**Hand-over: small handling robot, after the visit to the press shop**

The customer loads sheet blanks by hand. They want a six-axis robot arm with a pneumatic clamp gripper that takes blanks from a feed table, sets them in a fixture and lays them on a conveyor. Their own fitters run and repair everything, and a stopped line costs them more than a spare part. Plan for 1,000 arms a year at a middle price.

What they need:
- 6 kg at the tool flange, gripper included. Blanks are up to 300 mm square and 2 kg and are held by one edge. The grip must open at least 40 mm.
- 0.81 m reach from the turning axis to the wrist centre, with stations all round. A half turn takes 1.5 s at most.
- Return to a taught point within ±0.1 mm.
- If power fails, neither arm nor blank may drop. A fitter must be able to free the arm with the drives dead.
- At most 115 kg complete, for their hoist.
- Base within 480 mm wide and 550 mm long, plugs not counted. Their tables have three M12 holes: two at the rear, 370 mm apart, and one on the centre line 243 mm ahead of them. The turning axis stands 75 mm ahead of the rear pair, whose guide sleeves are 25 mm across.
- Tool flange to ISO 9409-1-40-4-M6.
- Twelve signals and one 8 bar air line brought to the upper arm.
- 400 W mean draw. The cabinet with 230 V drives and 24 V supply is separate; its cables arrive at the rear.
- Oil mist and metal dust, IP54, 5 to 40 °C, three shifts.
- The upper arm must come off without cutting or soldering a wire.

We are a gear and casting shop. We cannot grind gear teeth, and we have no machine for bevel gears.

**Design reasoning**

**What the arm has to hold**

I start with the arm stretched level. Of the 0.81 m reach, I put 70 mm into an offset between the turning axis and the shoulder, 360 mm into the lower arm and 380 mm from elbow to wrist centre. The flange stands 65 mm further out. The gripper and blank have their common centre about 155 mm beyond the flange.

With estimated link masses, the shoulder holds (6 × 0.96 + 4.5 × 0.74 + 15 × 0.41 + 17 × 0.16) × 9.81 = 176 N m. The elbow holds (6 × 0.60 + 4.5 × 0.38 + 15 × 0.05) × 9.81 = 59 N m. Axes 4 and 5 each see about 6 × 0.22 × 9.81 = 13 N m, and axis 6 about 3 N m from the off-centre blank and gripper. About the base axis the stretched arm has roughly 15 kg m².

**Where the motors go**

Two 200 W motors at the wrist would make the simplest wrist. They weigh 1.25 kg each and would add 2 × 1.25 × 0.38 × 9.81 = 9 N m at the elbow. That makes 68 N m, over the 67 N m rating of the elbow reducer I want. So the motors of axes 4, 5 and 6 sit in the upper housing, and a 17 mm tube with an 8 mm rod inside it drives the wrist. No motor wire then crosses axes 4 to 6.

Motor 1 could stand on its own axis. It would block the bore that the harness needs, and its top would be 93 + 87 + 180 = 360 mm above the floor, in the plane where the arm folds. I stand it upright 103 mm behind and 117 mm to the left. The bare forearm passes its cap by about 4 mm. The wider nose and the hose mast do not, so the controller has a keep-out zone there. Stations behind are reached by turning the base.

**Gears we can cut ourselves**

Axes 1 and 2 share one train: 18/84, 18/86 and 17/84 teeth, together 110 to 1. A 750 W motor of 2.4 N m gives 245 N m at the joint after losses, and 560 N m at peak. At 200°/s it runs at 3,670 rpm, below its 4,500 rpm limit. A strain wave unit of the elbow's size would carry only 67 N m here, and a larger one would be bought twice per arm while our own hobbing machines stand beside it.

Since we cannot grind teeth, quenching after cutting is out. The spur gears we cut are 42CrMo4, hobbed at 32 HRC and plasma nitrided to 55 HRC, with their seats ground last. At peak the output mesh carries 560 / 0.084 = 6,670 N. On 26 mm of face at module 2 that is about 420 MPa at the pinion's root (6,670 / (26 × 2 × 0.303)).

The slow shaft's bearings sit 0.8 mm off centre in caps that turn 10° each way, so the last mesh is closed from outside. Each output wheel runs in two 80 × 110 taper roller bearings with load centres 98 mm apart, preloaded to 10 kN. The cups are shrunk 0.09 mm into the aluminium, and a case 45 K warmer takes back about 0.05 mm of that.

At the elbow a three-stage spur case would be too bulky. A hollow strain wave unit, 115 mm across and 100 to 1, brings its own bearing and a bore for the harness. A 400 W motor low in the arm drives it by belt, at 4,330 rpm for 260°/s.

Axis 4 has two spur stages, 55 to 1, rated 22 N m, and a preloaded crossed roller bearing of 60 × 90 mm. Axes 5 and 6 go through belts, spur gears and bevels at 37 and 50 to 1, rated 16 and 8 N m. The bevel sets are bought lapped in pairs.

**Castings, covers and small pieces**

At 1,000 a year, sand casting suits the large housings, with 1.5° draft and 2.5 mm of stock on machined faces. The base and forearm are ductile iron; turret, lower arm and upper housing are A356. The turret is parted into turntable and shoulder case so that the mill reaches both. Four covers are gravity die cast. The wrist fork, tilt housing and fingers are investment cast. Brackets are laser-cut steel, and the cable guides and bell mouth are moulded acetal.

**A full turn with a stop and a harness**

A fixed lug against a fixed stop loses its own width from the turn. Mine pushes a slider 19° either way against a polyurethane rod, so ±180° stays usable. The arm brings ½ × 15 × 3.49² = 91 J. The motor's rotor, 1.1 kg at 21 mm radius, adds about 18 J through the gears. A rod takes 100 J, so at full speed it is slightly short.

The harness has 940 mm from tie to tie, most of it in a spiral under the base's pedestal, so half a turn twists it by 191° per metre. It rises through axis 1, crosses the hollow shoulder, follows the lower arm under its cover and enters the upper arm through the elbow. Inside the joints run only loose PTFE wires, thin screened pairs and the air hose. The valves' robot cable goes round the elbow in an outside conduit.

Gripper air goes outside, over a mast to a rotary union on the flange. The union lets axis 6 turn under the hose, at the price of 625 mm of exposed hose. Whether that hose stays clear at ±200° of axis 4 is to be tested.

**Gripper**

Three 25 mm cylinders at 6 bar press about 290 N each (491 × 0.6, less a little friction). Against tipping, the 56 mm deep pads give 3 × 290 × 0.028 = 24 N m; the blank's weight brings 2 × 9.81 × 0.12 = 2.4 N m. A bistable valve keeps the jaws shut without power, and a check valve holds the air.

**Building and repairing it**

The stop goes into the base first, as the turret covers it. The gear cases are loaded and closed on the bench, then come turret to base, motors, lower arm, elbow drive, upper housing, and the nose with the forearm already in it. The wrist's motors and shafts go in from the rear. The wrist is built on the bench and screwed on. Harness, oil and covers follow, and the gripper comes last.

Under the arm cover the harness parts at four plugs and an air joiner, none of which fits another. The rear connector plate comes out with the measurement board and backup cell attached.

**Check against the brief**

- Payload: met on static torque. The elbow has the least in hand, 59 of 67 N m. The gripper weighs about 3.5 kg, so a 2 kg blank makes 5.5 kg.
- Grip opening: met, 50 mm against 40.
- Reach: met, 70 + 360 + 380 = 810 mm.
- Half turn: met by calculation. With the arm stretched and axis 5 upright, that axis's 30 N m peak limits the ramp to 30/(6 × 0.22 × 1.03) = 22 rad/s², so it takes 180/200 + 3.49/22 = 1.1 s of the 1.5 s allowed.
- ±0.1 mm: to be tested, and at risk. The play of axis 1 is 0.03/84 + 0.06/53.75/4.94 + 0.04/42/23.6 = 0.62 mrad, or 0.5 mm at the wrist. Points approached from both sides would miss the target, so the controller comes to every taught point from the same side.
- Holding without power: met by calculation for the arm, as the shoulder brake holds 3.2 × 110 = 352 N m against 176, the elbow's 1.5 × 100 = 150 against 59, and axis 5's 0.8 × 36.7 = 29 against 13. How long the check valve keeps the blank clamped is to be tested. For the blank the need is missed, as that valve sits ahead of the exposed hose, and a tear there would drop the blank. Each cylinder needs a pilot-operated check valve at its closing port, with a hand vent for the fitters. How the pilot lines run among the gripper's six tubes has to be worked out; the valves' weight comes out of the payload's spare 0.5 kg.
- Hand release: missed as long as one button frees all six brakes, since the whole arm drops unless it is propped first. A selector must let it free only one brake at a time; the six separate outputs on the board and a new layout of the full connector plate have to be worked out. The button works with the drives dead, but it needs 24 V. When the cabinet's supply is down, a trapped person could not be freed, so a 24 V, 2 Ah battery box must come with the arm; it isn't in the model yet. It plugs into the signal socket in place of the cabinet's cable and gives the 1.7 A for about an hour. The prop stays necessary, as a freed shoulder or elbow still drops.
- Mass: to be tested. The target is 103 kg with gripper, but a rough sum of the parts comes nearer to 110 kg, so the first arm must be weighed.
- Base: met, 424 of 480 mm wide and 492 of 550 mm long over the sockets. Table holes, sleeve seats and flange match.
- Signals and air: twelve signals met, with a wire each to the upper arm's socket. The air line's couplings take 10 bar, but polyurethane hose weakens with heat, so its maker must say whether it bears 8 bar inside the warm arm.
- Mean draw: 400 W, to be tested. Brakes hold the arm through long waits, and releasing all six takes only 6 × 0.25 × 24 = 36 W.
- IP54 and temperature: to be tested. Three joints have gaskets; most other covers lie on sealant, which fitters must renew after opening.
- Upper arm removal: nothing is cut or soldered, but whether the plugs draw through the elbow's 24 mm bore is to be tested. The 18-way power plug is about 28 mm wide and can only go lengthwise; if it sticks, it must be split in two.
- Price: not costed; that takes quotes for the bought parts and our own machine hours.

Three weak spots remain. Flank pressure in the output mesh is near 950 MPa rated and 1,430 MPa at peak, and nitrided 42CrMo4 endures only about 1,000 MPa. The face must be wider or the peak torque lower, and gear life over three shifts has to be worked out, then tested. The stop's rod is about 9 J short at full speed, and a motor still pushing at peak adds about 100 J over the stroke. As an arm that breaks through could hit someone, thicker rods must take 91 + 18 + 100 = 209 J in the same stroke; their room in the base and the strength of lug and slider have to be worked out. Axis 5 has no buffer, and axes 4 and 6 have no hard stop. Axis 5's buffer has to be drawn, and so has a stop for axis 4, which could tear its hose; nothing winds up on axis 6.

The model below still has the old stop rods, the common brake release and cylinders without check valves. The battery box, the stronger output mesh and the stops of axes 4 and 5 are missing too. I won't release it for building until all of this is changed.

design.py (build123d, millimetres) builds the pieces and their assembly, and ends with product, the parts list, where each made piece names the folder of its shop programs. Its other words: bodies: what moves as one, the first standing still; joins: how the copies of a body hold; joints: a tree, each at 0 in the pose drawn; flexible: thin and springy; stops: copies that meet at the end of a range; couples: gears, screws, belts and cables; followers: pushed along until they touch; order: each copy with the way it comes from, and how far; show: about six seconds of the product at work; stands: false if it is held, hung or bolted down; mounted: what a wall, door or bench holds; pushed: stays until it is moved on; yearly: how many are made in a year; spec: the ratings, loads, sizes and flows of such a product; drives: what moves each axis; tools: tool points with their payload; harnesses: wires and cables with their ends, holds and runs, cut to length; tolerances: datums, sizes and fits that matter, by piece. Part 1 of 6:

FILE: design.py
"""Six-axis industrial robot arm, 6 kg and 0.81 m, with a pneumatic clamp gripper."""

import math
from collections import defaultdict, namedtuple
from functools import cache

from build123d import *


Gear = namedtuple("Gear", "module teeth z0 z1")
Bevel = namedtuple("Bevel", "module teeth mate face shift")
Ring = namedtuple("Ring", "bore outside width")
Key = namedtuple("Key", "shaft width height length middle")
Motor = namedtuple("Motor", "flange corner plate body length spigot circle screw shaft reach")
Belt = namedtuple("Belt", "pitch width back land depth small large centres")
# Like holes into a plane. steps: (diameter, depth) from the mouth inward; kind: plain, reamed, bored, tapped, sunk, or only a bore's far mouth.
Holes = namedtuple("Holes", "plane points steps kind through pitch", defaults=("plain", False, None))


def polar(radius, angle, centre=(0, 0)):
    return centre[0] + radius * math.cos(math.radians(angle)), centre[1] + radius * math.sin(math.radians(angle))


def bolt_circle(diameter, count, start=0, centre=(0, 0)):
    return [polar(diameter / 2, start + k * 360 / count, centre) for k in range(count)]


def corners(x, y, centre=(0, 0)):
    return [(centre[0] + i * x, centre[1] + j * y) for i, j in ((1, 1), (-1, 1), (-1, -1), (1, -1))]


def centres(a, b):
    return a.module * (a.teeth + b.teeth) / 2


# ---------------------------------------------------------------- axes
SHOULDER_AHEAD, SHOULDER_HEIGHT = 70, 352
LOWER_ARM, UPPER_ARM, WRIST = 360, 380, 65
POSE = {1: 57, 2: 54, 3: -32, 4: 0, 5: 93, 6: 0}
RANGE = {1: (-180, 180), 2: (-90, 110), 3: (-230, 50), 4: (-200, 200), 5: (-115, 115), 6: (-400, 400)}
SPEED = {1: 200, 2: 200, 3: 260, 4: 360, 5: 360, 6: 450}

# ---------------------------------------------------------------- shop standards
DRAFT = math.tan(math.radians(1.5))
STOCK = 2.5  # on cast faces that are machined
LEAD_IN = 0.5
PRESS_SEAT = {8: 8.02, 10: 10.02, 12: 12.025, 15: 15.03, 25: 25.04, 35: 35.05}  # a hub's bore: the ground seat that it is pressed onto
JOURNAL = {8: 8.005, 12: 12.007, 15: 15.007, 20: 20.01, 40: 39.99, 45: 44.99, 60: 59.99, 80: 80.02}  # a bore: its ground seat, k6 (80 m6; 40 to 60 h6)
TIGHT, SHRUNK = 0.02, 0.09  # a bearing's seat in aluminium is this much under size; a cup that is shrunk in stays tight when the case is 45 K warmer
SLIP = 0.04  # play of a pilot
GASKET, GASKET_SHEET = 1, 1.2  # squeezed, and as cut
WASHER = 1.6  # ISO 7089, M6 and M8
TIE_HOLE = 5
DOWEL_SLIP, SMALL_DOWEL_SLIP, LARGE_DOWEL_SLIP = 6.03, 4.03, 8.07  # the hole that a dowel slides into; it is pressed into the other piece
MOTOR_SHIFT = 0.3  # play of a geared motor's spigot: the motor is slid into mesh before its screws are tightened
PITCH = {3: 0.5, 4: 0.7, 5: 0.8, 6: 1, 8: 1.25, 10: 1.5, 12: 1.75}
CLEARANCE = {3: 3.4, 4: 4.5, 5: 5.5, 6: 6.6, 8: 9, 10: 11, 12: 13}
CAP_HEAD = {3: (5.5, 2.5), 4: (7, 3), 5: (8.5, 4), 6: (10, 5), 8: (13, 6), 10: (16, 8), 12: (18, 10)}  # ISO 4762: head, key

# ---------------------------------------------------------------- gear train of axes 1 and 2; z runs from the lid's face into the case
OUTPUT_WHEEL, SLOW_PINION = Gear(2, 84, 3, 29), Gear(2, 17, 2, 31)
SLOW_WHEEL, FAST_PINION = Gear(1.25, 86, 31, 47), Gear(1.25, 18, 30, 49)
FAST_WHEEL, MOTOR_PINION = Gear(1, 84, 49, 59), Gear(1, 18, 48.5, 61)
MAIN_BEARING, MAIN_SEAL = Ring(80, 110, 20), Ring(95, 110, 9)
SLOW_BEARING, FAST_BEARING = Ring(20, 42, 15), Ring(12, 28, 8)
# The slow shaft's taper roller bearings sit off centre in two caps. Turned alike from outside, they bring the slow pinion into the output wheel.
ECCENTRIC, ECCENTRIC_THROW, ECCENTRIC_SWING = 50, 0.8, 10  # diameter; offset of the bore; degrees each way
ECCENTRIC_FLANGE, ECCENTRIC_SEAT, ECCENTRIC_TOP, ECCENTRIC_END, ECCENTRIC_CIRCLE = 69, 10, 14, 20, 59
SLOW_SHOULDER_BORE, SLOW_CAGE_ROOM = 36, 3  # abutment of a 32004, whose cage stands out behind the cup
SLOW_KEY, FAST_KEY = Key(25, 8, 7, 20, 44), Key(15, 5, 5, 10, 56)
OUTPUT_ENDS, OUTPUT_BORE, OUTPUT_SHOULDER = (-42, 94), 44, 87
OUTPUT_PILOT, PILOT_DEPTH = 78, 4  # the pilot centres each main joint, and one diamond pin clocks it
OUTPUT_SCREWS, OUTPUT_DOWEL = bolt_circle(62, 8, 22.5), polar(31, 0)
OUTPUT_DOWEL_IN, OUTPUT_DOWEL_OUT = 12, 8  # the pin is shut in between two blind holes
MAIN_SPAN, COUNTER_SPAN = 51, 64  # from the lid to the hub, and to the countershafts' bearings
# The main bearings stand back to back, their load centres 98 apart. The cups are shrunk in against shoulders, and a nut on each cone preloads them to 10 kN.
CUP_SHOULDER, CUP_SHOULDER_BORE, CUP_SEAT = 4, 102, MAIN_BEARING.outside - SHRUNK
CUP_BACKS = (-CUP_SHOULDER, MAIN_SPAN + CUP_SHOULDER)
CONE_BACKS = (CUP_BACKS[0] - MAIN_BEARING.width, CUP_BACKS[1] + MAIN_BEARING.width)
BEARING_NUT, BEARING_NUT_PITCH = Ring(MAIN_BEARING.bore, MAIN_SEAL.bore, 12), 1.5  # the seal runs on it
END_FLOAT, THIN_SHIM = 0.4, 0.3
CASE_DECK, CASE_TOP, CASE_PAD = 40, 84, 87
CASE_RADIUS, HUB_RADIUS = 100, 65
LID_FLANGE, LID_BOSS, LID_HUB = 10, 18, 35
GUIDE_BORE, GUIDE_LIP, GUIDE_SLEEVE, GUIDE_SCREWS = 39, 2.8, Ring(8.4, 12, 3), OUTPUT_SCREWS[::4]  # the screws bear on the steel sleeves
MOTOR_SEAT, MOTOR_O_RING = 5, (65, 2.5)  # the ring lies under the 3 mm spigot, squeezed to 2
MAIN_MOTOR = Motor(80, 104, 10, 76, 180, 70, 90, 6, 15, CASE_PAD - MOTOR_PINION.z0)


def train(*angles):
    """Places of the slow shaft, the fast shaft and the motor about the output axis."""
    slow = polar(centres(OUTPUT_WHEEL, SLOW_PINION), angles[0])
    fast = polar(centres(SLOW_WHEEL, FAST_PINION), angles[1], slow)
    return slow, fast, polar(centres(FAST_WHEEL, MOTOR_PINION), angles[2], fast)


TRAIN_ANGLES = {1: (174, 112, 65), 2: (-76, -108, -5)}
TRAIN = {axis: train(*angles) for axis, angles in TRAIN_ANGLES.items()}
SLOW_1, FAST_1, MOTOR_1 = TRAIN[1]
SLOW_2, _, MOTOR_2 = TRAIN[2]
# The throw points at the fast shaft, so that turning the caps leaves that mesh as it is.
ECCENTRIC_AT = {axis: polar(-ECCENTRIC_THROW, angles[1], TRAIN[axis][0]) for axis, angles in TRAIN_ANGLES.items()}
ECCENTRIC_SCREWS = {axis: bolt_circle(ECCENTRIC_CIRCLE, 4, angles[1], ECCENTRIC_AT[axis]) for axis, angles in TRAIN_ANGLES.items()}
# The slow shaft goes in beside its place, so that its wheel passes the fast shaft's near bearing, and then moves across into mesh.
SLOW_ASIDE, SLOW_SHORT = {1: polar(6, -45), 2: polar(6, 100)}, SLOW_WHEEL.z0 - 2  # the offset, and how far short of its place it moves across
MOTOR_TURN = {1: -25, 2: 12}  # keeps the screws clear of the bearing seats

# ---------------------------------------------------------------- base; x points ahead
BASE_RADIUS, BASE_RIM, BASE_HEIGHT, BASE_WALL = 169, 175, 70, 8
BASE_SOLE = 3  # the floor stands this far above the three pads
FRONT_FOOT, REAR_FEET = (168, 0), [(-75, 185), (-75, -185)]
FRONT_FOOT_HEIGHT, REAR_FOOT_HEIGHT, FOOT_RADIUS = 24, 38, 27
GATE_RELIEF = (46, 72)  # round the front pad, where the runner is milled off
BOX_END, BOX_HALF = -262, 108  # connector box
WINDOW, WINDOW_HEIGHT = (176, 40), 37
WELL_RADIUS, WELL_FLOOR, PEDESTAL_UNDER = 94, 55, 39
# Stop of axis 1: a lug under the turret pushes a slider along a covered slot against a buffer, 3 degrees past either end of the full turn
# A buffer takes 100 J in 19 mm of stroke; the stretched arm brings 90 J at full speed.
STOP_ANGLE, STOP_OVERRUN, STOP_TOOTH_ARC, STOP_BUFFER_ARC, STOP_COVER_ARC = 90, 3, 8, 52, 75  # the slot's middle; the arcs run each way from it
STOP_INSIDE, STOP_OUTSIDE, STOP_LEDGE, STOP_TOOTH_TIP, STOP_LUG_TIP = 92, 121, 139, 66, 89  # radii
STOP_BUFFER, STOP_BUFFER_LENGTH, STOP_POCKET, STOP_COVER, STOP_PLAY = 25, 63, 2, 4, 0.4  # the cover keeps each buffer in a shallow pocket
STOP_ROOF = BASE_HEIGHT - STOP_COVER
STOP_BED = STOP_ROOF - STOP_BUFFER
STOP_FLOOR, STOP_TRAVEL = STOP_BED + STOP_POCKET, 2 * STOP_TOOTH_ARC + STOP_OVERRUN
STOP_SCREWS = [polar(130, STOP_ANGLE + 22 * k) for k in range(-3, 4)]
BAY_ANGLE, BAY, BAY_FLOOR = -130, (70, 38, 12, (135, 0)), 46  # over this bay a key reaches the turret's drain plug and lower eccentric cap
BELL_BORE, BELL_FLARE, BELL_WALL, BELL_SKIRT, BELL_FLANGE, BELL_SCREWS = 36, 11, 2, 82, 104, bolt_circle(93, 3, 60)  # bell mouth under the pedestal
BASE_EARTH = (-226, 76, 25)  # face of the earth screw's boss
HATCH, HATCH_SEAT = 110, 142
HATCH_SCREWS = bolt_circle(126, 4, 45)
PANEL, PANEL_THICK = (204, 64), 6
PANEL_SCREWS = [(x, y) for x in (-90, 0, 90) for y in (-26.5, 26.5)]

# ---------------------------------------------------------------- turret
TURRET_SPLIT, SHOULDER_SPLIT = 93, 154  # lid faces: above the floor, and left of the arm's plane
SHOULDER_PAD = 42
SHOULDER_FOOT = TURRET_SPLIT + SHOULDER_PAD - SHOULDER_HEIGHT
OIL_POCKET, DECK_RING = (-112, -66), (0, -24, 66)
OIL_BAY = [(-92, -66, 24), (-74, -72, 14), (-58, -50, 20)]  # cores out the corner beside the oil pocket, and lets the slow wheel in
BLOCK = [(*OIL_POCKET, 46), (*SLOW_1, 70), (*MOTOR_1, 58), (*FAST_1, 60)]
SHOULDER_DECK = [(0, 0, CASE_RADIUS), (128, 28, -30), (156, 82, 18), (156, 140, 18), (-34, 140, 18), (*SLOW_1, 66), (*OIL_POCKET, 44)]
SHOULDER_OUTLINE = [(0, 0, CASE_RADIUS), (-92, SHOULDER_FOOT + 5, 8), (92, SHOULDER_FOOT + 5, 8)]
SHOULDER_CROWN = [(0, 0, 72), (-84, SHOULDER_FOOT + 6, 8), (86, SHOULDER_FOOT + 6, 8)]
SHOULDER_SCREWS = [(18, 114), (-8, 139), (18, 139), (124, 139), (150, 139), (150, 100)]
SHOULDER_DOWELS = [(-8, 114), (150, 120)]
PASSAGE, PASSAGE_BORE = (-70, -124), 36  # the harness crosses the shoulder case here
LID_OUTLINE = {1: [(0, 0, CASE_RADIUS), (-5, 165, -55), (*MOTOR_1, 44), (*FAST_1, 60), (*OIL_POCKET, 46)], 2: [(0, 0, CASE_RADIUS), (-92, SHOULDER_FOOT + 10, 8), (92, SHOULDER_FOOT + 10, 8)]}
LID_SCREWS = {1: [polar(94.5, a) for a in (-110, -70, -30, 10, 50, 95)] + [polar(39, a, OIL_POCKET) for a in (190, 270)] + [polar(58, 213, FAST_1), polar(54, 140, FAST_1), polar(37, 80, MOTOR_1)],
              2: [polar(94.5, a) for a in (0, 40, 80, 120, 160)] + [(-94, -34), (-56, -88), (-93, -176), (-30, -209), (36, -209), (93, -176), (93, -80)]}
LID_DOWELS = {1: [polar(99, 108), polar(99, 238)], 2: [(88, -48), (-60, -182)]}
LID_JACKS = {1: [polar(94.5, -10), polar(54, 170, FAST_1)], 2: [polar(94.5, 60), (-60, -205)]}  # M6 threads that push the lid off
# Axis 2's oil stands 37 under its axis, where the output wheel, the main bearings and their seals dip; axis 1's reaches the fast wheel.
LID_PLUGS = {1: [polar(36, 158, FAST_1)], 2: [(82, -31), (28, -180)]}  # drain of axis 1; level and drain of axis 2
LEVEL_PLUG, LEVEL_PLUG_PITCH, LEVEL_PLUG_LENGTH, LEVEL_PLUG_AT = 10, 1, 8, (160, 58)  # DIN 906; angle about axis 1's fast shaft, and height
PLUG, PLUG_PITCH, PLUG_SEAT = 14, 1.5, (21, 1.5)  # DIN 908, and its spot face
TOWER_HEIGHT, TOWER_FOOT, TOWER_NECK, TOWER_WALL, TOWER_FLANGE = 202, 59, 52, 4, 8
TOWER_SCREWS = corners(46, 46)
TOWER_INLET, GROMMET, GROMMET_BORE = 46, 22, 11
CAP, CAP_HEIGHT = [(0, 0, 54), (*polar(42, 215), 24)], 36
CAP_SCREWS = bolt_circle(93, 3, 95)
HOOD, HOOD_HEIGHT = [(0, 0, 74), (*SLOW_2, 42), (*PASSAGE, 25)], 68  # cable cover on the shoulder case
HOOD_SCREWS = [polar(80, 20), polar(80, 140), (-74, -155), polar(48, -75, SLOW_2)]
DAMPERS = {"Shoulder": (32, 12, 8), "Elbow": (24, 8, 6)}  # diameter, screw, height of its seat
SHOULDER_DAMPERS = [polar(70, 90 - RANGE[2][0] + 25), polar(70, 90 - RANGE[2][1] - 25)]
# Cable box, from the turntable's hub: a dome over axis 1, and a trunk to the shoulder case
DOME_RADIUS, DOME_HEIGHT, DOME_WALL, DOME_SEAT, DOME_SCREWS = 61, 22, 5, 12, bolt_circle(125, 3, 45)
TRUNK_HALF, TRUNK_FRONT, TRUNK_BACK, TRUNK_HEIGHT = 32, -24, SHOULDER_SPLIT - CASE_PAD - 0.5, 72
TRUNK_ROOM, TRUNK_SCREWS, TIE_BAR, TIE_BAR_AT = (22.5, 37, 12, (0, 22)), corners(24, 37.5, (0, 22.5)), 12, (23, 27.5)
TRUNK_LEVEL, TRUNK_OUTLET = SHOULDER_HEIGHT + PASSAGE[1] - TURRET_SPLIT - CASE_PAD, 36  # of the passage; of the motors' leads

# ---------------------------------------------------------------- lower arm; x runs to the elbow, z outward to the cover
ARM = [(LOWER_ARM, 0, 70), (270, 262, -200), (110, -434, 500), (-22, -6, 70), (165, -552, -500)]
ARM_FACE, ARM_BACK, ARM_WALL = 140, 84, 7
ARM_COVER_HEIGHT, COVER_WALL, COVER_SEAT = 29, 4, 9
ARM_SCREWS, ARM_SCREW_INSET = 14, 7
BARREL_RADIUS, BARREL_END, BARREL_FLOOR = 55, -64, -48
ELBOW = (LOWER_ARM, 0)
ELBOW_MOTOR_AT, ELBOW_MOTOR_FACE, ELBOW_PLATE = 95, 104, 6
ELBOW_PLATE_SEATS = [(132, 42), (76, 45), (76, -41), (132, -28)]
ELBOW_PLATE_SCREWS = ELBOW_PLATE_SEATS[:3]  # the belt runs over the fourth seat
ELBOW_MOTOR = Motor(60, 80, 8, 58, 128, 50, 70, 5, 14, 30)
ELBOW_MOTOR_KEY = Key(ELBOW_MOTOR.shaft, 5, 5, 20, -17.5)
ELBOW_BELT, ELBOW_BELT_AT = Belt(5, 9, 1.1, 0.57, 2.1, 36, 36, LOWER_ARM - ELBOW_MOTOR_AT), 125.5  # HTD 710-5M
ELBOW_RIM, ELBOW_FACE, ELBOW_SEAT = 70, 68, 89  # from the arm's plane
ELBOW_PAD_ANGLE, ELBOW_PAD_HEIGHT, ELBOW_PAD_HALF, ELBOW_PAD_SCREWS = 75, 74, 15, (8, 104)  # equipment pad on the elbow; its two threads, across and along
# A deck closes the arm into a box between the belt's two pulleys, and a cross wall stiffens its root; the belt runs through both
DECK_START, CROSS_WALL, DECK_OPENING, BELT_WINDOW = 143, 6, [(LOWER_ARM, 0, 56), (312, 0, 22)], (35, 118)  # the window: half width, sill
RAIL_SCREWS, DECK_HOLE, DECK_HOLE_AT = [(195, -15), (270, 15)], 18, (236, 44)  # the valves' leads come up through the hole
ARM_SOCKET_AT = (160, 0)  # where the conduit leaves
# Hollow strain wave unit, size 25
REDUCER_FLANGE, REDUCER_PLATE, REDUCER_BODY, REDUCER_DEPTH = 115, 9, 90, 27.5
REDUCER_OUTPUT, REDUCER_INPUT, REDUCER_REACH, REDUCER_SHAFT, REDUCER_BORE = 76, 42, 33.5, 35, 29
REDUCER_SCREWS, REDUCER_OUTPUT_SCREWS, REDUCER_INPUT_SCREWS = bolt_circle(102, 12), bolt_circle(57, 12), bolt_circle(35.5, 6)

# ---------------------------------------------------------------- upper arm; z runs along axis 4, y is up
HOUSING = [(48, 70, 18), (0, 59.5, 30), (-48, 70, 18), (-40, -72, 26), (0, -69.5, 30), (40, -72, 26)]
HOUSING_REAR, HOUSING_FRONT, HOUSING_WALL = -116, 60, 5
HOUSING_SIDE, HOUSING_TOP, HOUSING_INSIDE = 66, 92, 60
BULKHEAD = 44
REAR_COVER_END, REAR_SCREWS = -151, [(53, 78), (-53, 78), (-57, -58), (57, -58)]
ROOF_SCREWS = corners(35, 31)
SIDE_OPENING, SIDE_COVER, SIDE_SCREWS = 80, 102, bolt_circle(91, 4, 45)
USER_SOCKET_AT, AIR_OUTLET_AT = (80, -56), (80, -30)
NOSE_STEP, NOSE_BULGE, NOSE_END, NOSE_RADIUS = 81, 122, 127, 64
NOSE_SCREWS = [(48, 70), (-48, 70), (-51, -84), (51, -84)]
NOSE_RING, NOSE_RING_END, NOSE_RING_SEAT, NOSE_RING_SCREWS = 124, 135, 130.6, bolt_circle(106, 6)
NOSE_DOWELS = [(0, 74), (-56, -26)]
ELBOW_DAMPER_AT, MAST_AT = 86, 120
FOREARM_START, FOREARM_END, FOREARM_RADIUS, FOREARM_WALL = 137, 244.6, 59, 5
# Gear train of axis 4
ROLL_WHEEL, ROLL_PINION = Gear(0.8, 125, 83, 95), Gear(0.8, 17, 82, 96)
ROLL_FIRST_WHEEL, ROLL_MOTOR_PINION = Gear(0.5, 128, 62, 70), Gear(0.5, 17, 61, 71)
ROLL_ANGLE = 253.5
ROLL_SHAFT = polar(centres(ROLL_WHEEL, ROLL_PINION), ROLL_ANGLE)
ROLL_MOTOR = polar(centres(ROLL_FIRST_WHEEL, ROLL_MOTOR_PINION), -2.5, ROLL_SHAFT)
FOREARM_BEARING, FOREARM_SEAL, TAIL_SEAL, SMALL_BEARING = Ring(60, 90, 13), Ring(70, 85, 8), Ring(30, 42, 7), Ring(8, 19, 6)
FOREARM_BEARING_AT, ROLL_ROOM, TAIL_END, TAIL_SHOULDER = 105, 98, 50, 34
# The roll shaft goes in with both bearings on it, off its axis until the front one has passed the roll wheel; a pocket lets that bearing move across to its seat.
ROLL_ASIDE, ROLL_POCKET, ROLL_SHORT = 4.5, 26, SMALL_BEARING.width + 0.5
ROLL_BEARING_AT, ROLL_POCKET_AT = ROLL_WHEEL.z1 + ROLL_SHORT + 0.5, polar(ROLL_ASIDE / 2, ROLL_ANGLE, ROLL_SHAFT)
INNER_ABUTMENT, OUTER_ABUTMENT = 68, 81  # of the forearm's crossed roller bearing
FOREARM_KEY, ROLL_KEY = Key(45, 8, 7, 20, 93.1), Key(10, 3, 3, 10, 67.5)  # the hollow forearm takes a smaller key than DIN 6885 gives
# Drives of axes 5 and 6
WRIST_MOTOR = Motor(55, 72, 8, 54, 112, 40, 63, 4, 8, 44)
WRIST_BELT = Belt(3, 9, 0.8, 0.38, 1.2, 18, 60, 51.5)  # HTD 228-3M
WRIST_MOTOR_ANGLE = {5: 124, 6: 56}
WRIST_BELT_AT = {5: -117, 6: -131}
MOTOR_PLATE_AT, MOTOR_PLATE = -94, 8
MOTOR_PLATE_OUTLINE = [(49, 62, 8), (-49, 62, 8), (-50, -12, 7), (50, -12, 7)]
MOTOR_PLATE_SCREWS, HANGER_SCREWS = corners(51, 9, (0, -3)), [(-39, 4), (-39, -11)]
TUBE, TUBE_BORE, TUBE_ENDS, ROD, ROD_ENDS = 17, 9, (-123.5, 227.5), 8, (-145, 250)
TUBE_BEARING, BUSH, THRUST_WASHER = Ring(15, 24, 5), Ring(8, 10, 10), Ring(8.1, 12, 1.5)
TUBE_GEAR_BORE, TUBE_BEARING_AT, TUBE_SUPPORT = 12, 208.5, (205, 215)  # the front bearing, and its seat in the forearm
WRIST_MOTOR_KEY, DRIVE_KEY = Key(WRIST_MOTOR.shaft, 2, 2, 10, -30), {5: Key(TUBE_BEARING.bore, 3, 3, 8, -107.5), 6: Key(ROD, 2, 2, 10, -139)}  # the tube takes a smaller key than DIN 6885 gives
DRIVE_GEAR = {5: Gear(0.8, 26, 0, 9), 6: Gear(0.8, 21, 0, 9)}
WRIST_WHEEL = {5: Gear(0.8, 49, 0, 8), 6: Gear(0.8, 54, 0, 8)}
PULLEY_HUB, PULLEY_RIM, SET_SCREW = 7.5, 1.2, 3
PULLEY_HUBS = {"elbow": 28, "motor": 18, "drive": 26}

# ---------------------------------------------------------------- wrist, about its centre
HEAD_RADIUS, CHEEK_INSIDE, CHEEK_FACE, CHEEK_COVER = 51, 29, 44, 51
NECK = [(-136, 59, 59, 2), (-112, 56, 57, 2.15), (-82, 49, 53, 2.5), (-50, 43, 49, 3), (-12, 41, 46, 3.2)]  # x, half width, half height, fullness
FORK_REAR, WRIST_SCREW_SEAT = -135, -115
WRIST_SCREWS, CHEEK_SCREWS = corners(22, 44), bolt_circle(90, 4, 45)
TILT_HALF, TILT_HUB, TILT_NOSE, TILT_END = 28, 21, 26, 44
# Inside the wrist
PLATE, PLATE_FRONT, PLATE_THICK, PLATE_SCREWS = 110, 130, 10, [(-36, 30), (36, -30)]
WRIST_DOWEL = [(0, 46)]  # clocks forearm, bearing plate and fork
PINION_OFFSET, PINION_BEARING_AT, PINION_END = centres(DRIVE_GEAR[5], WRIST_WHEEL[5]), 42, 161
# A bevel pinion's shank runs in a needle bearing behind its teeth. Its rear bearing locates it both ways: a nut clamps the inner ring, and two washers the outer.
NEEDLE_BEARING, PINION_THREAD, PINION_TAIL = Ring(12, 19, 12), 6, 9
PINION_SEAT = 7.99  # g6: the spur wheel slides on over its key, and the nut clamps it with the spacer and the inner ring
NEEDLE_SEAT = NEEDLE_BEARING.outside - 0.03  # still tight in the warm fork
KEEPER, KEEPER_RADIUS, KEEPER_ANGLE, KEEPER_NIP = Ring(4.3, 12, 1), 13.6, 105, 0.1
BEVEL_PINION, CROWN_WHEEL, MITRE = Bevel(1, 13, 76, 7, 0.3), Bevel(1, 76, 13, 7, -0.3), Bevel(1.5, 20, 20, 7, 0)
WRIST_WHEEL_LENGTH, PINION_KEY, MITRE_KEY = 19, Key(8, 2, 2, 10, 151.5), Key(10, 3, 3, 8, 15)
CROWN_SEAT, CROWN_BACK, CROWN_BORE, CROWN_ROOM, CROWN_SCREWS = 39, 43, 12, 80, bolt_circle(27, 6)
MITRE_FRONT, MITRE_BACK, TILT_ROOM = 10, 20, 35
TILT_BEARING, TILT_BEARING_AT, FLANGE_BEARING, FLANGE_SEAL = Ring(40, 52, 7), 30.5, Ring(20, 37, 9), Ring(28, 40, 7)
CROSS_BEARING, CROSS_BEARING_AT, CROSS_TAIL, FLANGE_BEARINGS_AT = FAST_BEARING, MITRE_BACK + THIN_SHIM, -17, (29, 40)  # the cross shaft has a bearing on each side of its mitre gear
CARTRIDGE, CARTRIDGE_ENDS, CARTRIDGE_SCREWS = 42, (FLANGE_BEARINGS_AT[0], 56.5), corners(19.5, 21.5)
# Tool flange ISO 9409-1-40-4-M6
FLANGE, FLANGE_THICK, FLANGE_RECESS, FLANGE_SCREWS, FLANGE_PIN = 50, 8, 25, bolt_circle(40, 4, 45), (20, 0)

# ---------------------------------------------------------------- gripper; z runs out from the flange
# Rotary air union on the ISO 9409-1-40-4-M6 flange, which lets axis 6 turn under the hose
UNION, UNION_CORE, UNION_RING, UNION_HEIGHT, UNION_TAB, UNION_TAB_AT = 72, 52, (10, 29), 39, (10, 4), (0, 32)
FRAME, FRAME_THICK, FRAME_OFFSET = (220, 96), 8, -22
CLAMPS = (-102, -48, 48)
CYLINDER, CYLINDER_LENGTH, CYLINDER_SCREWS, STROKE = 40, 89, corners(13, 13), 50  # ISO 21287, bore 25
JAW, JAW_THICK, PAD_THICK, JAW_SCREWS = (42, 56), 10, 4, [(-12, 0), (12, 0)]
JAW_GAP = 6
PORTS = (14, 81)  # along the cylinder

# ---------------------------------------------------------------- electrics
PANEL_PARTS = {"power": (-64, 0), "signal": (53, -7), "user": (76, 7), "air": (14, 3), "button": (-14, 3)}
PANEL_THREADS = {"power": 32, "signal": 16, "user": 20, "air": 14, "button": 16}  # no plug fits another's socket
TRAY_SCREWS, TRAY_LEVEL = [(-33, 5), (33, 5)], 18.5
BOARD, BOARD_THICK, BOARD_CORNER, BOARD_AT, BOARD_LIFT, BOARD_SCREWS = (84, 72), 1.6, 2, -186, 6, corners(37, 31)
BRAKE_AMPS = 0.25
EARTH_RING, TOOTHED_WASHER = 0.8, Ring(4.3, 8, 0.5)
SENSOR_BOX, VALVES = (108, 44, 46), (84, 36, 58)


# ================================================================ modelling helpers
def outline(circles, inset=0.0, z=0.0):
    """The face inside a band that runs anticlockwise round circles (x, y, radius); a negative radius is a hollow."""
    rounds = [(Vector(x, y, z), r - inset) for x, y, r in circles]
    normals = []
    for (a, ra), (b, rb) in zip(rounds, rounds[1:] + rounds[:1]):
        way, lean = (b - a).normalized(), (ra - rb) / (b - a).length
        normals.append(way * lean + Vector(way.Y, -way.X) * math.sqrt(1 - lean * lean))
    edges = []
    for k, (centre, r) in enumerate(rounds):
        come, go, (following, r_next) = normals[k - 1], normals[k], rounds[(k + 1) % len(rounds)]
        sweep = math.degrees(math.atan2(go.Y, go.X) - math.atan2(come.Y, come.X)) % math.copysign(360, r)
        edges.append(Edge.make_three_point_arc(centre + come * r, centre + come.rotate(Axis.Z, sweep / 2) * r, centre + go * r))
        edges.append(Edge.make_line(centre + go * r, following + go * r_next))
    return Face(Wire(edges))


def rounded(x, y, radius, centre=(0, 0)):
    """Circles of a rectangle with half sides x and y and round corners."""
    return [(*p, radius) for p in corners(x - radius, y - radius, centre)]


def arc_slot(radius, middle, half, width):
    """A slot with round ends on a circle about the origin; middle and half are angles."""
    line = Edge.make_three_point_arc(*[polar(radius, middle + k * half) for k in (-1, 0, 1)])
    return Face(Wire([line]).offset_2d(width / 2))


def sector(inside, outside, middle, half):
    """The face between two radii about the origin; middle and half are angles."""
    arcs = [[polar(radius, middle + k * half) for k in (-1, 0, 1)] for radius in (inside, outside)]
    return Face(Wire([Edge.make_three_point_arc(*arcs[1]), Edge.make_line(arcs[1][2], arcs[0][2]), Edge.make_three_point_arc(*arcs[0][::-1]), Edge.make_line(arcs[0][0], arcs[1][0])]))


def round_corners(face, radius):
    return face.fillet_2d(radius, face.vertices())


def prism(face, z0, z1):
    return Solid.extrude(Pos(0, 0, z0) * face, (0, 0, z1 - z0))


def at_level(shape, z):
    return [e for e in shape.edges() if all(abs(e.position_at(t).Z - z) < 1e-4 for t in (0, 0.3, 0.7))]


def drafted(circles, z0, z1, edge=0.0, inset=0.0, draft=DRAFT):
    """A boss or pocket on one circle or an outline: it narrows from z0 to z1, where its edge is rounded."""
    less = inset + abs(z1 - z0) * draft
    if len(circles) == 1:
        x, y, r = circles[0]
        solid = Pos(x, y) * turned([(0, z0), (2 * (r - inset), z0), (2 * (r - less), z1), (0, z1)])
    elif draft:
        solid = Solid.make_loft([outline(circles, inset, z0).outer_wire(), outline(circles, less, z1).outer_wire()], ruled=True)
    else:
        solid = Solid.extrude(outline(circles, inset, z0), (0, 0, z1 - z0))
    return solid.fillet(edge, at_level(solid, z1)) if edge else solid


def chamfered(profile):
    """The corners (diameter, z) of a closed half section; a third number chamfers that corner."""
    points = []
    for k, (d, z, *size) in enumerate(profile):
        for other in (profile[k - 1], profile[(k + 1) % len(profile)]) if size else ():
            part = size[0] / math.hypot((other[0] - d) / 2, other[1] - z)
            points.append((d + (other[0] - d) * part, z + (other[1] - z) * part))
        if not size:
            points.append((d, z))
    return points


def half_section(profile):
    return Face(Wire.make_polygon([(d / 2, 0, z) for d, z in chamfered(profile)]))


def turned(profile):
    return Solid.revolve(half_section(profile), 360, Axis.Z)


def rod(diameter, z0, z1, at=(0, 0)):
    return Solid.make_cylinder(diameter / 2, abs(z1 - z0), Plane((*at, min(z0, z1))))


def brick(x0, x1, y0, y1, z0, z1):
    return Solid.make_box(x1 - x0, y1 - y0, z1 - z0, Plane((x0, y0, z0)))


def oval(x, half_width, half_height, fullness):
    """A section across x, between an ellipse (2) and a rectangle."""
    bent = lambda v: math.copysign(abs(round(v, 12)) ** (2 / fullness), v)
    points = [Vector(x, half_width * bent(c), half_height * bent(s)) for c, s in bolt_circle(2, 24, 90)]
    return Face(Wire([Edge.make_spline(points, periodic=True)]))


def above(z):
    return Plane.XY.offset(z)


def below(z):
    return Plane((0, 0, z), x_dir=(1, 0, 0), z_dir=(0, 0, -1))


def flipped(points):
    """Places (x, y) as a plane that looks down sees them."""
    return [(x, -y) for x, y in points]


def tapped(plane, points, size, depth, through=False, pitch=None):
    pitch = pitch or PITCH[size]
    return Holes(plane, points, [(size, depth)] + ([] if through else [(round(size - pitch + 0.001, 1), depth + 2 * pitch)]), "tapped", through, pitch)


def passing(plane, points, size, depth, seat=None):
    """Clearance holes for screws; seat is the (diameter, depth) of a counterbore or spot face."""
    return Holes(plane, points, ([seat] if seat else []) + [(CLEARANCE[size], depth)], "plain", True)


def reamed(plane, points, size, depth, through=False):
    return Holes(plane, points, [(size, depth)] + ([] if through else [(round(size - 0.2, 1), depth + 1)]), "reamed", through)


def bored(plane, points, *steps, through=False):
    return Holes(plane, points, list(steps), "bored", through)


def drill(*sets):
    """Cuts sets of holes in the part that is being built. Seats get their lead-in."""
    for holes in sets:
        first = holes.steps[0][0]
        mouth = {"sunk": 0.5 * first, "bored": LEAD_IN, "mouth": LEAD_IN, "reamed": 0.3}.get(holes.kind, 0)
        profile, top = [(0, 0)] + ([(first + 2 * mouth, 0)] if mouth else []), mouth
        for d, depth in holes.steps:
            profile += [(d, -top), (d, -depth)]
            top = depth
        cutter = turned(profile + [(0, -top)])
        add([holes.plane * Pos(x, y) * cutter for x, y in holes.points], mode=Mode.SUBTRACT)


def cut(*solids):
    for solid in solids:
        add(solid, mode=Mode.SUBTRACT)


def unite(*solids):
    for solid in solids:
        add(solid)


def blend(body, solid, radius):
    """Adds the solid, with a fillet where it meets the body."""
    before = body.part
    add(solid)
    fillet(new_edges(before, solid, combined=body.part), radius)


def face_off(plane):
    """Takes away all that lies beyond the plane."""
    cut(plane * brick(-700, 700, -700, 700, 0, 300))


def zero_mark(plane, at=(0, 0)):
    return Holes(plane, [at], [(3, 1.5)])


def radial(radius, angle, z, centre=(0, 0)):
    return Plane((*polar(radius, angle, centre), z), z_dir=(*polar(1, angle), 0))


# Two marks stand opposite across each joint at 0 degrees, where the turn counters are set
ZERO_MARKS = {"Base": [zero_mark(above(BASE_HEIGHT), (CASE_RADIUS + 6, 0))], "Turntable lid": [zero_mark(radial(CASE_RADIUS, 0, -7))],
              "Shoulder case": [zero_mark(above(CASE_PAD), (58, 0))], "Lower arm": [zero_mark(radial(51, -90, BARREL_END + 6)), zero_mark(radial(67.6, 0, ELBOW_RIM + 5, ELBOW))],
              "Upper housing": [zero_mark(Plane((-HOUSING_SIDE, 70, 0), z_dir=(-1, 0, 0)))], "Nose ring": [zero_mark(radial(NOSE_RING / 2, 90, NOSE_RING_END - 4))],
              "Forearm": [zero_mark(radial(FOREARM_RADIUS, 90, FOREARM_START + 5))], "Wrist fork": [zero_mark(Plane.YZ.offset(HEAD_RADIUS), (-CHEEK_INSIDE - 5, 0))],
              "Flange cartridge": [zero_mark(radial((FLANGE - 1) / 2, -90, CARTRIDGE_ENDS[1] - 3))], "Tool flange": [zero_mark(radial(FLANGE / 2, 90, WRIST - FLANGE_THICK / 2))]}


# ================================================================ outer bodies of the castings, with their machining stock
def stop_face(inside, outside, arc, end):
    """A stretch of the stop's slot. Its ends lie square to buffers that stand at the arc, and `end` beyond their middles."""
    face = sector(inside, outside, 0, 85)
    for side in (-1, 1):
        face -= Rot(0, 0, side * arc) * brick(0, 200, *sorted((side * end, side * 200)), -1, 1)
    return Rot(0, 0, STOP_ANGLE) * face.face()


def stop_slot(inside=STOP_INSIDE, stock=0.0):
    return round_corners(stop_face(inside + stock, STOP_OUTSIDE - stock, STOP_BUFFER_ARC, STOP_BUFFER_LENGTH / 2 + STOP_PLAY - stock), 4.5)


@cache
def base_outside():
    with BuildPart() as body:
        add(drafted([(0, 0, BASE_RADIUS)], BASE_SOLE, BASE_HEIGHT, 24))
        cut(drafted(rounded(50, 33, 14, (FRONT_FOOT[0] + 22, 0)), BASE_HEIGHT + 1, FRONT_FOOT_HEIGHT - 2, 4))  # niche of the front bolt
        cut(drafted([(0, 0, WELL_RADIUS)], BASE_HEIGHT + 1, WELL_FLOOR, 2))
        for x, y in REAR_FEET:
            blend(body, drafted([(x, y, FOOT_RADIUS), (0.7 * x, 0.7 * y, 40)], BASE_SOLE, REAR_FOOT_HEIGHT + 1.5, 8), 6)
        cut(Rot(0, 0, BAY_ANGLE) * drafted(rounded(*BAY), BASE_HEIGHT + 1, BAY_FLOOR, 4))
        for inside, floor, stock in ((STOP_INSIDE, STOP_FLOOR + STOCK, 2), (STOP_INSIDE - 10, WELL_FLOOR, 5)):  # the stop's slot opens to the well
            ends = [(BASE_HEIGHT + 1, stock), (floor, stock + (BASE_HEIGHT + 1 - floor) * DRAFT)]
            loft([Pos(0, 0, z) * stop_slot(inside, left) for z, left in ends], ruled=True, mode=Mode.SUBTRACT)
        add(drafted([(0, 0, BASE_RIM)], BASE_SOLE, 17, 5))
        add(drafted(rounded(75, BOX_HALF, 6, (BOX_END - STOCK + 74, 0)), BASE_SOLE, BASE_HEIGHT - 1, 3))
        add(drafted([(*FRONT_FOOT, FOOT_RADIUS), (140, 0, 30)], BASE_SOLE, FRONT_FOOT_HEIGHT + 1.5, 4))
        for foot in [FRONT_FOOT, *REAR_FEET]:
            add(drafted([(*foot, FOOT_RADIUS - 3)], BASE_SOLE, -STOCK))
    return body.part


@cache
def turntable_outside():
    with BuildPart() as body:
        add(drafted(SHOULDER_DECK, -STOCK, CASE_DECK, 8))
        blend(body, drafted([(0, 0, HUB_RADIUS + 1)], CASE_DECK - 5, CASE_PAD + STOCK, 6), 10)
        blend(body, drafted(BLOCK, -STOCK, CASE_TOP, 14), 6)
        add(drafted(rounded(62, 62, 20, MOTOR_1), -STOCK, CASE_PAD + STOCK))
        add(drafted(rounded(98, 41, 10, (SHOULDER_AHEAD, SHOULDER_SPLIT - 41)), CASE_DECK - 12, SHOULDER_PAD + STOCK))
        blend(body, drafted([(*OIL_POCKET, 24)], CASE_TOP - 6, CASE_PAD + STOCK, 2), 2.5)
        add(drafted([DECK_RING], CASE_DECK - 5, CASE_DECK + 4, 3))
        unite(*[drafted([(*p, 8.5)], CASE_DECK - 5, CASE_PAD + STOCK) for p in DOME_SCREWS])
    return body.part


@cache
def shoulder_case_outside():
    with BuildPart() as body:
        loft([outline(SHOULDER_OUTLINE, 0, -STOCK), outline(SHOULDER_OUTLINE, 1, 36), outline(SHOULDER_CROWN, 1, CASE_TOP)], ruled=True)
        fillet(at_level(body.part, CASE_TOP), 6)
        blend(body, drafted([(0, 0, HUB_RADIUS - 3)], CASE_DECK, CASE_PAD + STOCK), 2.5)
        blend(body, Pos(*MOTOR_2) * Rot(0, 0, MOTOR_TURN[2]) * drafted(rounded(45, 45, 18), -STOCK, CASE_PAD + STOCK), 2.5)
        blend(body, drafted([(*PASSAGE, 27), (PASSAGE[0], PASSAGE[1] - 34, 26)], 20, CASE_PAD + STOCK), 2.5)
        for place in SHOULDER_DAMPERS:
            add(drafted([(*place, 18)], 20, CASE_PAD + STOCK))
    return body.part


def tower_body(wall=0):
    foot, neck = 2 * (TOWER_FOOT - wall), 2 * (TOWER_NECK - wall)
    rim = [(neck, TOWER_HEIGHT - 18), (neck - 12, TOWER_HEIGHT - 12), (neck - 13, TOWER_HEIGHT + STOCK)] if wall else [(neck, TOWER_HEIGHT + STOCK)]
    return turned([(0, -STOCK), (foot, -STOCK), (foot - 6, 120), (neck + 4, 135), *rim, (0, TOWER_HEIGHT + STOCK)])


@cache
def tower_outside():
    with BuildPart() as body:
        add(tower_body())
        add(drafted(rounded(60, 60, 32), -STOCK, TOWER_FLANGE, 2))
        add(drafted(rounded(18, 12, 5, (0, -52)), -STOCK, TOWER_INLET + 19, 2))  # seat of the grommet
    return body.part


def hood_body(wall=0):
    return drafted([(x, -y, r) for x, y, r in HOOD], -STOCK, HOOD_HEIGHT - wall, 22 - wall, wall)


@cache
def lower_arm_outside():
    with BuildPart() as body:
        add(drafted(ARM, ARM_FACE + STOCK, ARM_BACK, 14))
        blend(body, drafted([(LOWER_ARM, 0, 68.5)], ARM_BACK + 30, ELBOW_RIM - STOCK, 3), 6)
        add(Pos(*ELBOW) * Rot(0, 0, ELBOW_PAD_ANGLE) * drafted(rounded(6, ELBOW_PAD_HALF, 4, (ELBOW_PAD_HEIGHT - 6, 0)), ARM_FACE + STOCK, ARM_BACK + 2, 2))
        with BuildPart(mode=Mode.PRIVATE) as barrel:
            add(drafted([(0, 0, BARREL_RADIUS)], ARM_BACK + 16, BARREL_END - STOCK, 4))
            blend(barrel, drafted([(0, 0, 48), (ELBOW_MOTOR_AT, 0, 44)], ARM_BACK + 16, -35, 12), 8)  # round the elbow motor
        blend(body, barrel.part, 6)
        add(drafted([(40, 0, 11), (72, 0, 11)], -25, BARREL_END + 1, 3))  # meets the shoulder dampers
        add(drafted([(*ARM_SOCKET_AT, 15)], ARM_BACK + 4, ARM_BACK - 1 - STOCK))
        for angle in (158, 202):
            add(drafted([(*polar(60, angle, (LOWER_ARM, 0)), 12), (*polar(ELBOW_DAMPER_AT, angle, (LOWER_ARM, 0)), 12)], ARM_BACK + 4, ELBOW_RIM + 1, 3))  # meets the elbow damper
    return body.part


def arm_cover_body(wall=0):
    return drafted(ARM, -STOCK, ARM_COVER_HEIGHT - wall, 20 - wall, wall, 4 * DRAFT)


NEAR_SIDE = Plane((0, 0, 0), x_dir=(0, 0, 1), z_dir=(-1, 0, 0))  # of the upper arm: x along axis 4, y up
FAR_SIDE = Plane((0, 0, 0), x_dir=(0, 0, -1), z_dir=(1, 0, 0))  # x to the rear, y up
ROOF = Plane((0, 0, 0), x_dir=(0, 0, 1), z_dir=(0, 1, 0))  # x along axis 4, y to the far side


def roof_pad(z, y0, y1):
    """A bar across the roof for equipment, drafted to both sides."""
    with BuildPart() as pad:
        loft([Pos(x, (y0 + y1) / 2, z) * (Plane.YZ * outline(rounded((y1 - y0) / 2, 9, 2), abs(x) * DRAFT)) for x in (-40, 0, 40)], ruled=True)
    return pad.part


@cache
def housing_outside():
    with BuildPart() as body:
        add(drafted(HOUSING, HOUSING_REAR - STOCK, HOUSING_FRONT + STOCK, draft=0))
        add(NEAR_SIDE * drafted([(0, 0, 46)], HOUSING_SIDE - 3, ELBOW_FACE + 2 + STOCK))
        add(FAR_SIDE * drafted([(0, 0, 52)], HOUSING_SIDE - 3, ELBOW_FACE + STOCK))
        add(FAR_SIDE * drafted([(*USER_SOCKET_AT, 15), (*AIR_OUTLET_AT, 11)], HOUSING_SIDE - 3, ELBOW_FACE + STOCK))
        for z, _ in ROOF_SCREWS[:2]:
            blend(body, roof_pad(z, HOUSING_TOP - 14, HOUSING_TOP + STOCK), 2.5)
    return body.part


def rear_cover_body(wall=0):
    """Its top and its chin slope to the rear."""
    start = HOUSING_REAR - GASKET
    end = [(0.9 * x, y - 14 * math.copysign(1, y), r) for x, y, r in HOUSING]
    with BuildPart() as body:
        loft([outline(HOUSING, wall, start + STOCK), outline(end, wall, REAR_COVER_END + wall)], ruled=True)
        fillet(at_level(body.part, REAR_COVER_END + wall), 13 - wall)
    return body.part


@cache
def nose_outside():
    with BuildPart() as body:
        add(drafted(HOUSING, HOUSING_FRONT - STOCK, NOSE_STEP, 14))
        blend(body, drafted([(0, 0, NOSE_RADIUS)], HOUSING_FRONT, NOSE_END + STOCK, 2), 6)
        add(drafted([(0, -10, 50), (0, -54, 44)], HOUSING_FRONT, NOSE_BULGE, 16))
        add(drafted(rounded(16, 10, 5, (0, NOSE_RADIUS - 3)), HOUSING_FRONT, NOSE_END - 3, 2))  # rib on top
        add(drafted(rounded(13, 14, 4, (-56, 0)), HOUSING_FRONT - STOCK, ELBOW_DAMPER_AT + 14, 2))  # seat of the damper
        add(drafted(rounded(14, 22, 6, (56, 0)), HOUSING_FRONT - STOCK, NOSE_END - 0.5, 2))  # seat of the hose mast
    return body.part


@cache
def fork_outside():
    with BuildPart() as body:
        loft([oval(*row) for row in NECK])
        Cylinder(HEAD_RADIUS, 2 * CHEEK_FACE + 2, rotation=(90, 0, 90))
        with BuildPart() as band:  # over the pinion shafts
            with BuildSketch():
                Polygon((-132, -54), (-120, -57), (-45, -49), (-45, 49), (-120, 57), (-132, 54), align=None)
            extrude(amount=19, both=True)
            fillet([e for e in band.edges() if abs(e.center().Z) > 18 and abs(e.center().Y) > 1], 4)
    return body.part


# ================================================================ gears, keys and belts
PRESSURE_ANGLE = math.radians(20)
# The shop cannot grind teeth, so no spur gear is quenched once it is cut. Each is finish hobbed at 32 HRC and plasma nitrided at 500 C, which leaves its teeth true;
# its seats are ground last, to 0.02 of run-out against the teeth
NITRIDE_HRC, NITRIDE_DEPTH = 55, {2: 0.3, 1.25: 0.25, 1: 0.2, 0.8: 0.15, 0.5: 0.1}  # the depth goes by the module, so that each tooth keeps a tough core
# Mean play of a mesh in mm, by its module: 2 is set by the eccentric caps, 1 and 0.5 by shifting the motor, the bevels by their shims; 1.25 and 0.8 run on fixed centres.
BACKLASH, BEVEL_BACKLASH = {2: 0.03, 1.25: 0.06, 1: 0.04, 0.8: 0.05, 0.5: 0.03}, 0.02


def flank(module, teeth, backlash, shift=0.0):
    """Radius and half angle of an involute tooth, from root to tip."""
    involute = lambda a: math.tan(a) - a
    pitch = module * teeth / 2
    base, root, tip = pitch * math.cos(PRESSURE_ANGLE), pitch + (shift - 1.25) * module, pitch + (shift + 1) * module
    thick = (math.pi / 2 + 2 * shift * math.tan(PRESSURE_ANGLE) - backlash / (2 * module)) / teeth + involute(PRESSURE_ANGLE)
    low = max(base, root)
    radii = ([root] if root < base else []) + [low, low + 0.42 * (tip - low), tip]
    return [(r, math.degrees(thick - involute(math.acos(min(base / r, 1))))) for r in radii]


def tooth_edges(rising, falling):
    edges = [Edge.make_line(*rising[:2])] if len(rising) > 3 else []
    edges += [Edge.make_three_point_arc(*rising[-3:]), Edge.make_line(rising[-1], falling[0]), Edge.make_three_point_arc(*falling[:3])]
    return edges + ([Edge.make_line(*falling[2:])] if len(falling) > 3 else [])


def tip_diameter(gear):
    return gear.module * (gear.teeth + 2)


def toothed_face(gear):
    """The section of a spur gear, with a tooth on +x."""
    side, step, edges = flank(gear.module, gear.teeth, BACKLASH[gear.module]), 360 / gear.teeth, []
    for k in range(gear.teeth):
        rising, falling = [polar(r, k * step - a) for r, a in side], [polar(r, k * step + a) for r, a in side[::-1]]
        edges += tooth_edges(rising, falling) + [Edge.make_line(falling[-1], polar(side[0][0], (k + 1) * step - side[0][1]))]
    return Face(Wire(edges))


def hob(gear):
    """Cuts the tooth gaps in the blank that is being built."""
    ring = Face(Wire.make_circle(tip_diameter(gear) / 2 + 1), [toothed_face(gear).outer_wire()])
    cut(Solid.extrude(Pos(0, 0, gear.z0) * ring, (0, 0, gear.z1 - gear.z0)))


def rim_of(gear):
    """The corners of a gear's blank, which the hob tops."""
    return [(tip_diameter(gear) + 0.02, gear.z0), (tip_diameter(gear) + 0.02, gear.z1)]

def bevel_gear(bevel, back, hub):
    """A straight bevel gear with its apex at the origin and a tooth on +x; its hub ends at z = back."""
    cone = math.atan2(bevel.teeth, bevel.mate)
    length = bevel.module * math.hypot(bevel.teeth, bevel.mate) / 2
    toe, side = 1 - bevel.face / length, flank(bevel.module, bevel.teeth / math.cos(cone), BEVEL_BACKLASH, bevel.shift)

    def heel(radius, angle):
        u, v = polar(radius, angle)
        return Vector(u * math.cos(cone), v, length / math.cos(cone) - u * math.sin(cone))

    rising, falling = [heel(r, -a) for r, a in side], [heel(r, a) for r, a in side[::-1]]
    sunk = [heel(side[0][0] - 0.5, way * side[0][1]) for way in (1, -1)]
    section = Wire(tooth_edges(rising, falling) + [Edge.make_line(a, b) for a, b in zip([falling[-1], *sunk], [*sunk, rising[0]])])
    tooth = Solid.make_loft([section, section.transform_geometry(Matrix([[toe, 0, 0, 0], [0, toe, 0, 0], [0, 0, toe, 0]]))], ruled=True)
    root = heel(side[0][0], 0)
    inner, outer = root * (toe - 0.2 / length), root * (1 + 0.2 / length)
    body = turned([(0, inner.Z), (2 * inner.X, inner.Z), (2 * outer.X, outer.Z), (2 * outer.X, back - 1), (hub, back - 1), (hub, back), (0, back)])
    return body.fuse(*[Rot(0, 0, k * 360 / bevel.teeth) * tooth for k in range(bevel.teeth)])


def key_floor(key):
    """DIN 6885: from the axis to the floor of the shaft's keyway."""
    return key.shaft / 2 - {2: 1.2, 3: 1.8, 5: 3, 7: 4}[key.height]


def key_roof(key):
    return key_floor(key) + key.height + 0.25


def key_seat(key):
    return Plane((key_floor(key), 0, key.middle), x_dir=(0, 0, 1), z_dir=(1, 0, 0))


def make_key(key):
    with BuildPart() as part:
        with BuildSketch():
            SlotOverall(key.length, key.width)
        extrude(amount=key.height)
    return part.part


def hub_keyway(key):
    return brick(0, key_roof(key), -key.width / 2, key.width / 2, -200, 200)


def wheel(profile, gear, key=None):
    with BuildPart() as part:
        revolve(half_section(profile))
        if key:
            cut(hub_keyway(key))
        hob(gear)
    return part.part


def pinion_shaft(profile, gear, key):
    with BuildPart() as part:
        revolve(half_section(profile))
        cut(key_seat(key) * make_key(key))
        hob(gear)
    return part.part


def pulley_radius(belt, teeth):
    """Over the teeth."""
    return teeth * belt.pitch / (2 * math.pi) - belt.land


def pulley_groove(belt, teeth):
    """Radius of a round groove, and its middle's distance from the axis."""
    groove = 0.32 * belt.pitch
    return groove, pulley_radius(belt, teeth) - belt.depth - 0.1 + groove


def groove_pulley(belt, teeth, z0, z1):
    groove, middle = pulley_groove(belt, teeth)
    with BuildPart() as gap:
        with BuildSketch(above(z0)):
            with Locations((middle + groove, 0)):
                SlotCenterToCenter(2 * groove, 2 * groove)
        extrude(amount=z1 - z0)
    add([Rot(0, 0, k * 360 / teeth) * gap.part for k in range(teeth)], mode=Mode.SUBTRACT)


def make_belt(belt):
    """From the large pulley at the origin to the small one on +x; its teeth are left off"""
    wheels = [(0, 0, pulley_radius(belt, belt.large)), (belt.centres, 0, pulley_radius(belt, belt.small))]
    with BuildPart() as part:
        extrude(outline(wheels, -belt.land - belt.back), amount=belt.width / 2, both=True)
        extrude(outline(wheels), amount=belt.width, both=True, mode=Mode.SUBTRACT)
    return part.part


def set_screw_at(belt):
    return belt.width / 2 + 0.5 + PULLEY_RIM + PULLEY_HUB / 2


def make_pulley(belt, teeth, key, hub):
    """A bought pulley about its belt's middle, with the hub toward +z and a set screw over the key. Only the motor's has flanges, so that the belt slides on."""
    bore, over, half = key.shaft, 2 * pulley_radius(belt, teeth), belt.width / 2 + 0.5
    side, end = half + PULLEY_RIM, half + PULLEY_RIM + PULLEY_HUB
    flange = over + 4 if teeth == belt.small else hub + 2
    with BuildPart() as part:
        revolve(half_section([(bore, -side), (flange, -side), (flange, -half), (over, -half), (over, half), (flange, half), (flange, side), (hub, side), (hub, end, 0.5), (bore, end)]))
        groove_pulley(belt, teeth, -half, half)
        cut(hub_keyway(key))
        drill(tapped(Plane.YZ.offset(hub / 2), [(0, set_screw_at(belt))], SET_SCREW, hub / 2, True))
    return part.part


# ================================================================ standard parts and bought units
def hexagon(flats, z0, z1):
    return Solid.extrude(Face(Wire.make_polygon([(*p, z0) for p in bolt_circle(flats / math.cos(math.pi / 6), 6)])), (0, 0, z1 - z0))


def make_cap_screw(size, length):
    head, key = CAP_HEAD[size]
    with BuildPart() as part:
        revolve(half_section([(0, -length), (size, -length, size / 14), (size, 0), (head, 0), (head, size, size / 10), (0, size)]))
        cut(hexagon(key, 0.45 * size, size))
    return part.part


def make_button_screw(size, length, head):
    with BuildPart() as part:
        revolve(half_section([(0, -length), (size, -length, size / 10), (size, 0), (head, 0), (head, 0.08 * size), (0.9 * head, 0.22 * size), (0.68 * head, 0.42 * size), (0.76 * size, 0.55 * size), (0, 0.55 * size)]))
        cut(hexagon(size / 2 + 0.5, 0.22 * size, size))
    return part.part


def make_sunk_screw(size, length):
    with BuildPart() as part:
        revolve(half_section([(0, -length), (size, -length, size / 10), (size, -0.62 * size), (2.24 * size, 0), (0, 0)]))
        cut(hexagon(size / 2 + 0.5, -0.44 * size, 0))
    return part.part


def make_set_screw(size, length):
    with BuildPart() as part:
        revolve(half_section([(0, -length), (size, -length, 0.12 * size), (size, 0), (0, 0)]))
        cut(hexagon(size / 2, -size / 2, 0))
    return part.part


def make_dowel(size, length):
    with BuildPart() as part:
        revolve(half_section([(0, 0), (size, 0, size / 10), (size, length, size / 10), (0, length)]))
    return part.part


def make_diamond_pin(size, length, head):
    """Its head, below z = 0, bears across y only; its shank is p6."""
    with BuildPart() as part:
        revolve(half_section([(0, -head), (size, -head, size / 10), (size, 0), (size + TIGHT, 0), (size + TIGHT, length - head, size / 10), (0, length - head)]))
        with BuildSketch():
            Circle(size)
            Polygon((0.38 * size, 0), (0, 0.66 * size), (-0.38 * size, 0), (0, -0.66 * size), align=None, mode=Mode.SUBTRACT)
        extrude(amount=-head, mode=Mode.SUBTRACT)
    return part.part


def make_ring(bore, outside, width):
    with BuildPart() as part:
        revolve(half_section([(bore, 0), (outside, 0), (outside, width), (bore, width)]))
    return part.part


def raceway(ring):
    return ring.bore + 0.32 * (ring.outside - ring.bore)


def ball_track(ring, play=0.0):
    """Corners of the groove in an inner ring; with play, of the balls that run in it."""
    return [(raceway(ring) + play - depth * (ring.outside - ring.bore), share * ring.width) for depth, share in ((0, 0.25), (0.1, 0.4), (0.1, 0.6), (0, 0.75))]


def make_inner_ring(ring):
    with BuildPart() as part:
        revolve(half_section([(ring.bore, 0), (raceway(ring), 0), *ball_track(ring), (raceway(ring), ring.width), (ring.bore, ring.width)]))
    return part.part


def make_outer_ring(ring):
    """With its balls and seals."""
    lip, land = raceway(ring) + 0.2, ring.outside - raceway(ring) + ring.bore
    with BuildPart() as part:
        revolve(half_section([(lip, 0.3), (land, 0.3), (land, 0), (ring.outside, 0, 0.3), (ring.outside, ring.width, 0.3), (land, ring.width), (land, ring.width - 0.3), (lip, ring.width - 0.3),
                              *ball_track(ring, 0.1)[::-1]]))
    return part.part


def across_ring(ring, *shares):
    """Corners (diameter, z) from shares of a ring's section and width."""
    return [(ring.bore + a * (ring.outside - ring.bore), b * ring.width) for a, b in shares]


def make_taper_cone(ring):
    """With its rollers; its large end is at z = 0."""
    with BuildPart() as part:
        revolve(half_section([(ring.bore, 0, 0.6), *across_ring(ring, (0.47, 0), (0.47, 0.12), (0.797, 0.2), (0.627, 0.9), (0.27, 0.9), (0.27, 1)), (ring.bore, ring.width, 0.6)]))
    return part.part


def make_taper_cup(ring):
    with BuildPart() as part:
        revolve(half_section([(ring.outside, 0.2 * ring.width, 0.5), (ring.outside, ring.width, 0.6), *across_ring(ring, (0.63, 1), (0.63, 0.9), (0.8, 0.2))]))
    return part.part


def make_needle_bearing(ring):
    with BuildPart() as part:
        revolve(half_section([(ring.outside, 0, 0.3), (ring.outside, ring.width, 0.3), *across_ring(ring, (0.3, 1), (0.3, 0.85), (0.003, 0.85), (0.003, 0.15), (0.3, 0.15), (0.3, 0))]))
    return part.part


def make_lip_seal(ring):
    """DIN 3760 A, its air side at z = 0."""
    case = [(0.93, 0), (1, 0.1), (1, 0.9), (0.93, 1), (0.76, 1), (0.76, 0.28)]
    lip = [(0.34, 0.28), (0.3, 0.5), (0.42, 0.62), (0.42, 0.9), (0.23, 0.95), (0, 0.72), (0.2, 0.28), (0.2, 0)]
    with BuildPart() as part:
        revolve(half_section(across_ring(ring, *case, *lip)))
    return part.part


def make_o_ring(bore, cord):
    with BuildPart() as part:
        Torus((bore + cord) / 2, cord / 2)
    return part.part


def make_lock_nut(thread, face, outside, width):
    """ISO 2982, bearing on z = 0."""
    with BuildPart() as part:
        revolve(half_section([(thread, 0), (face, 0), (outside, 0.3 * width), (outside, width), (thread, width)]))
        with PolarLocations(outside / 2, 4):
            Box(4, 4, 2 * width, mode=Mode.SUBTRACT)
    return part.part
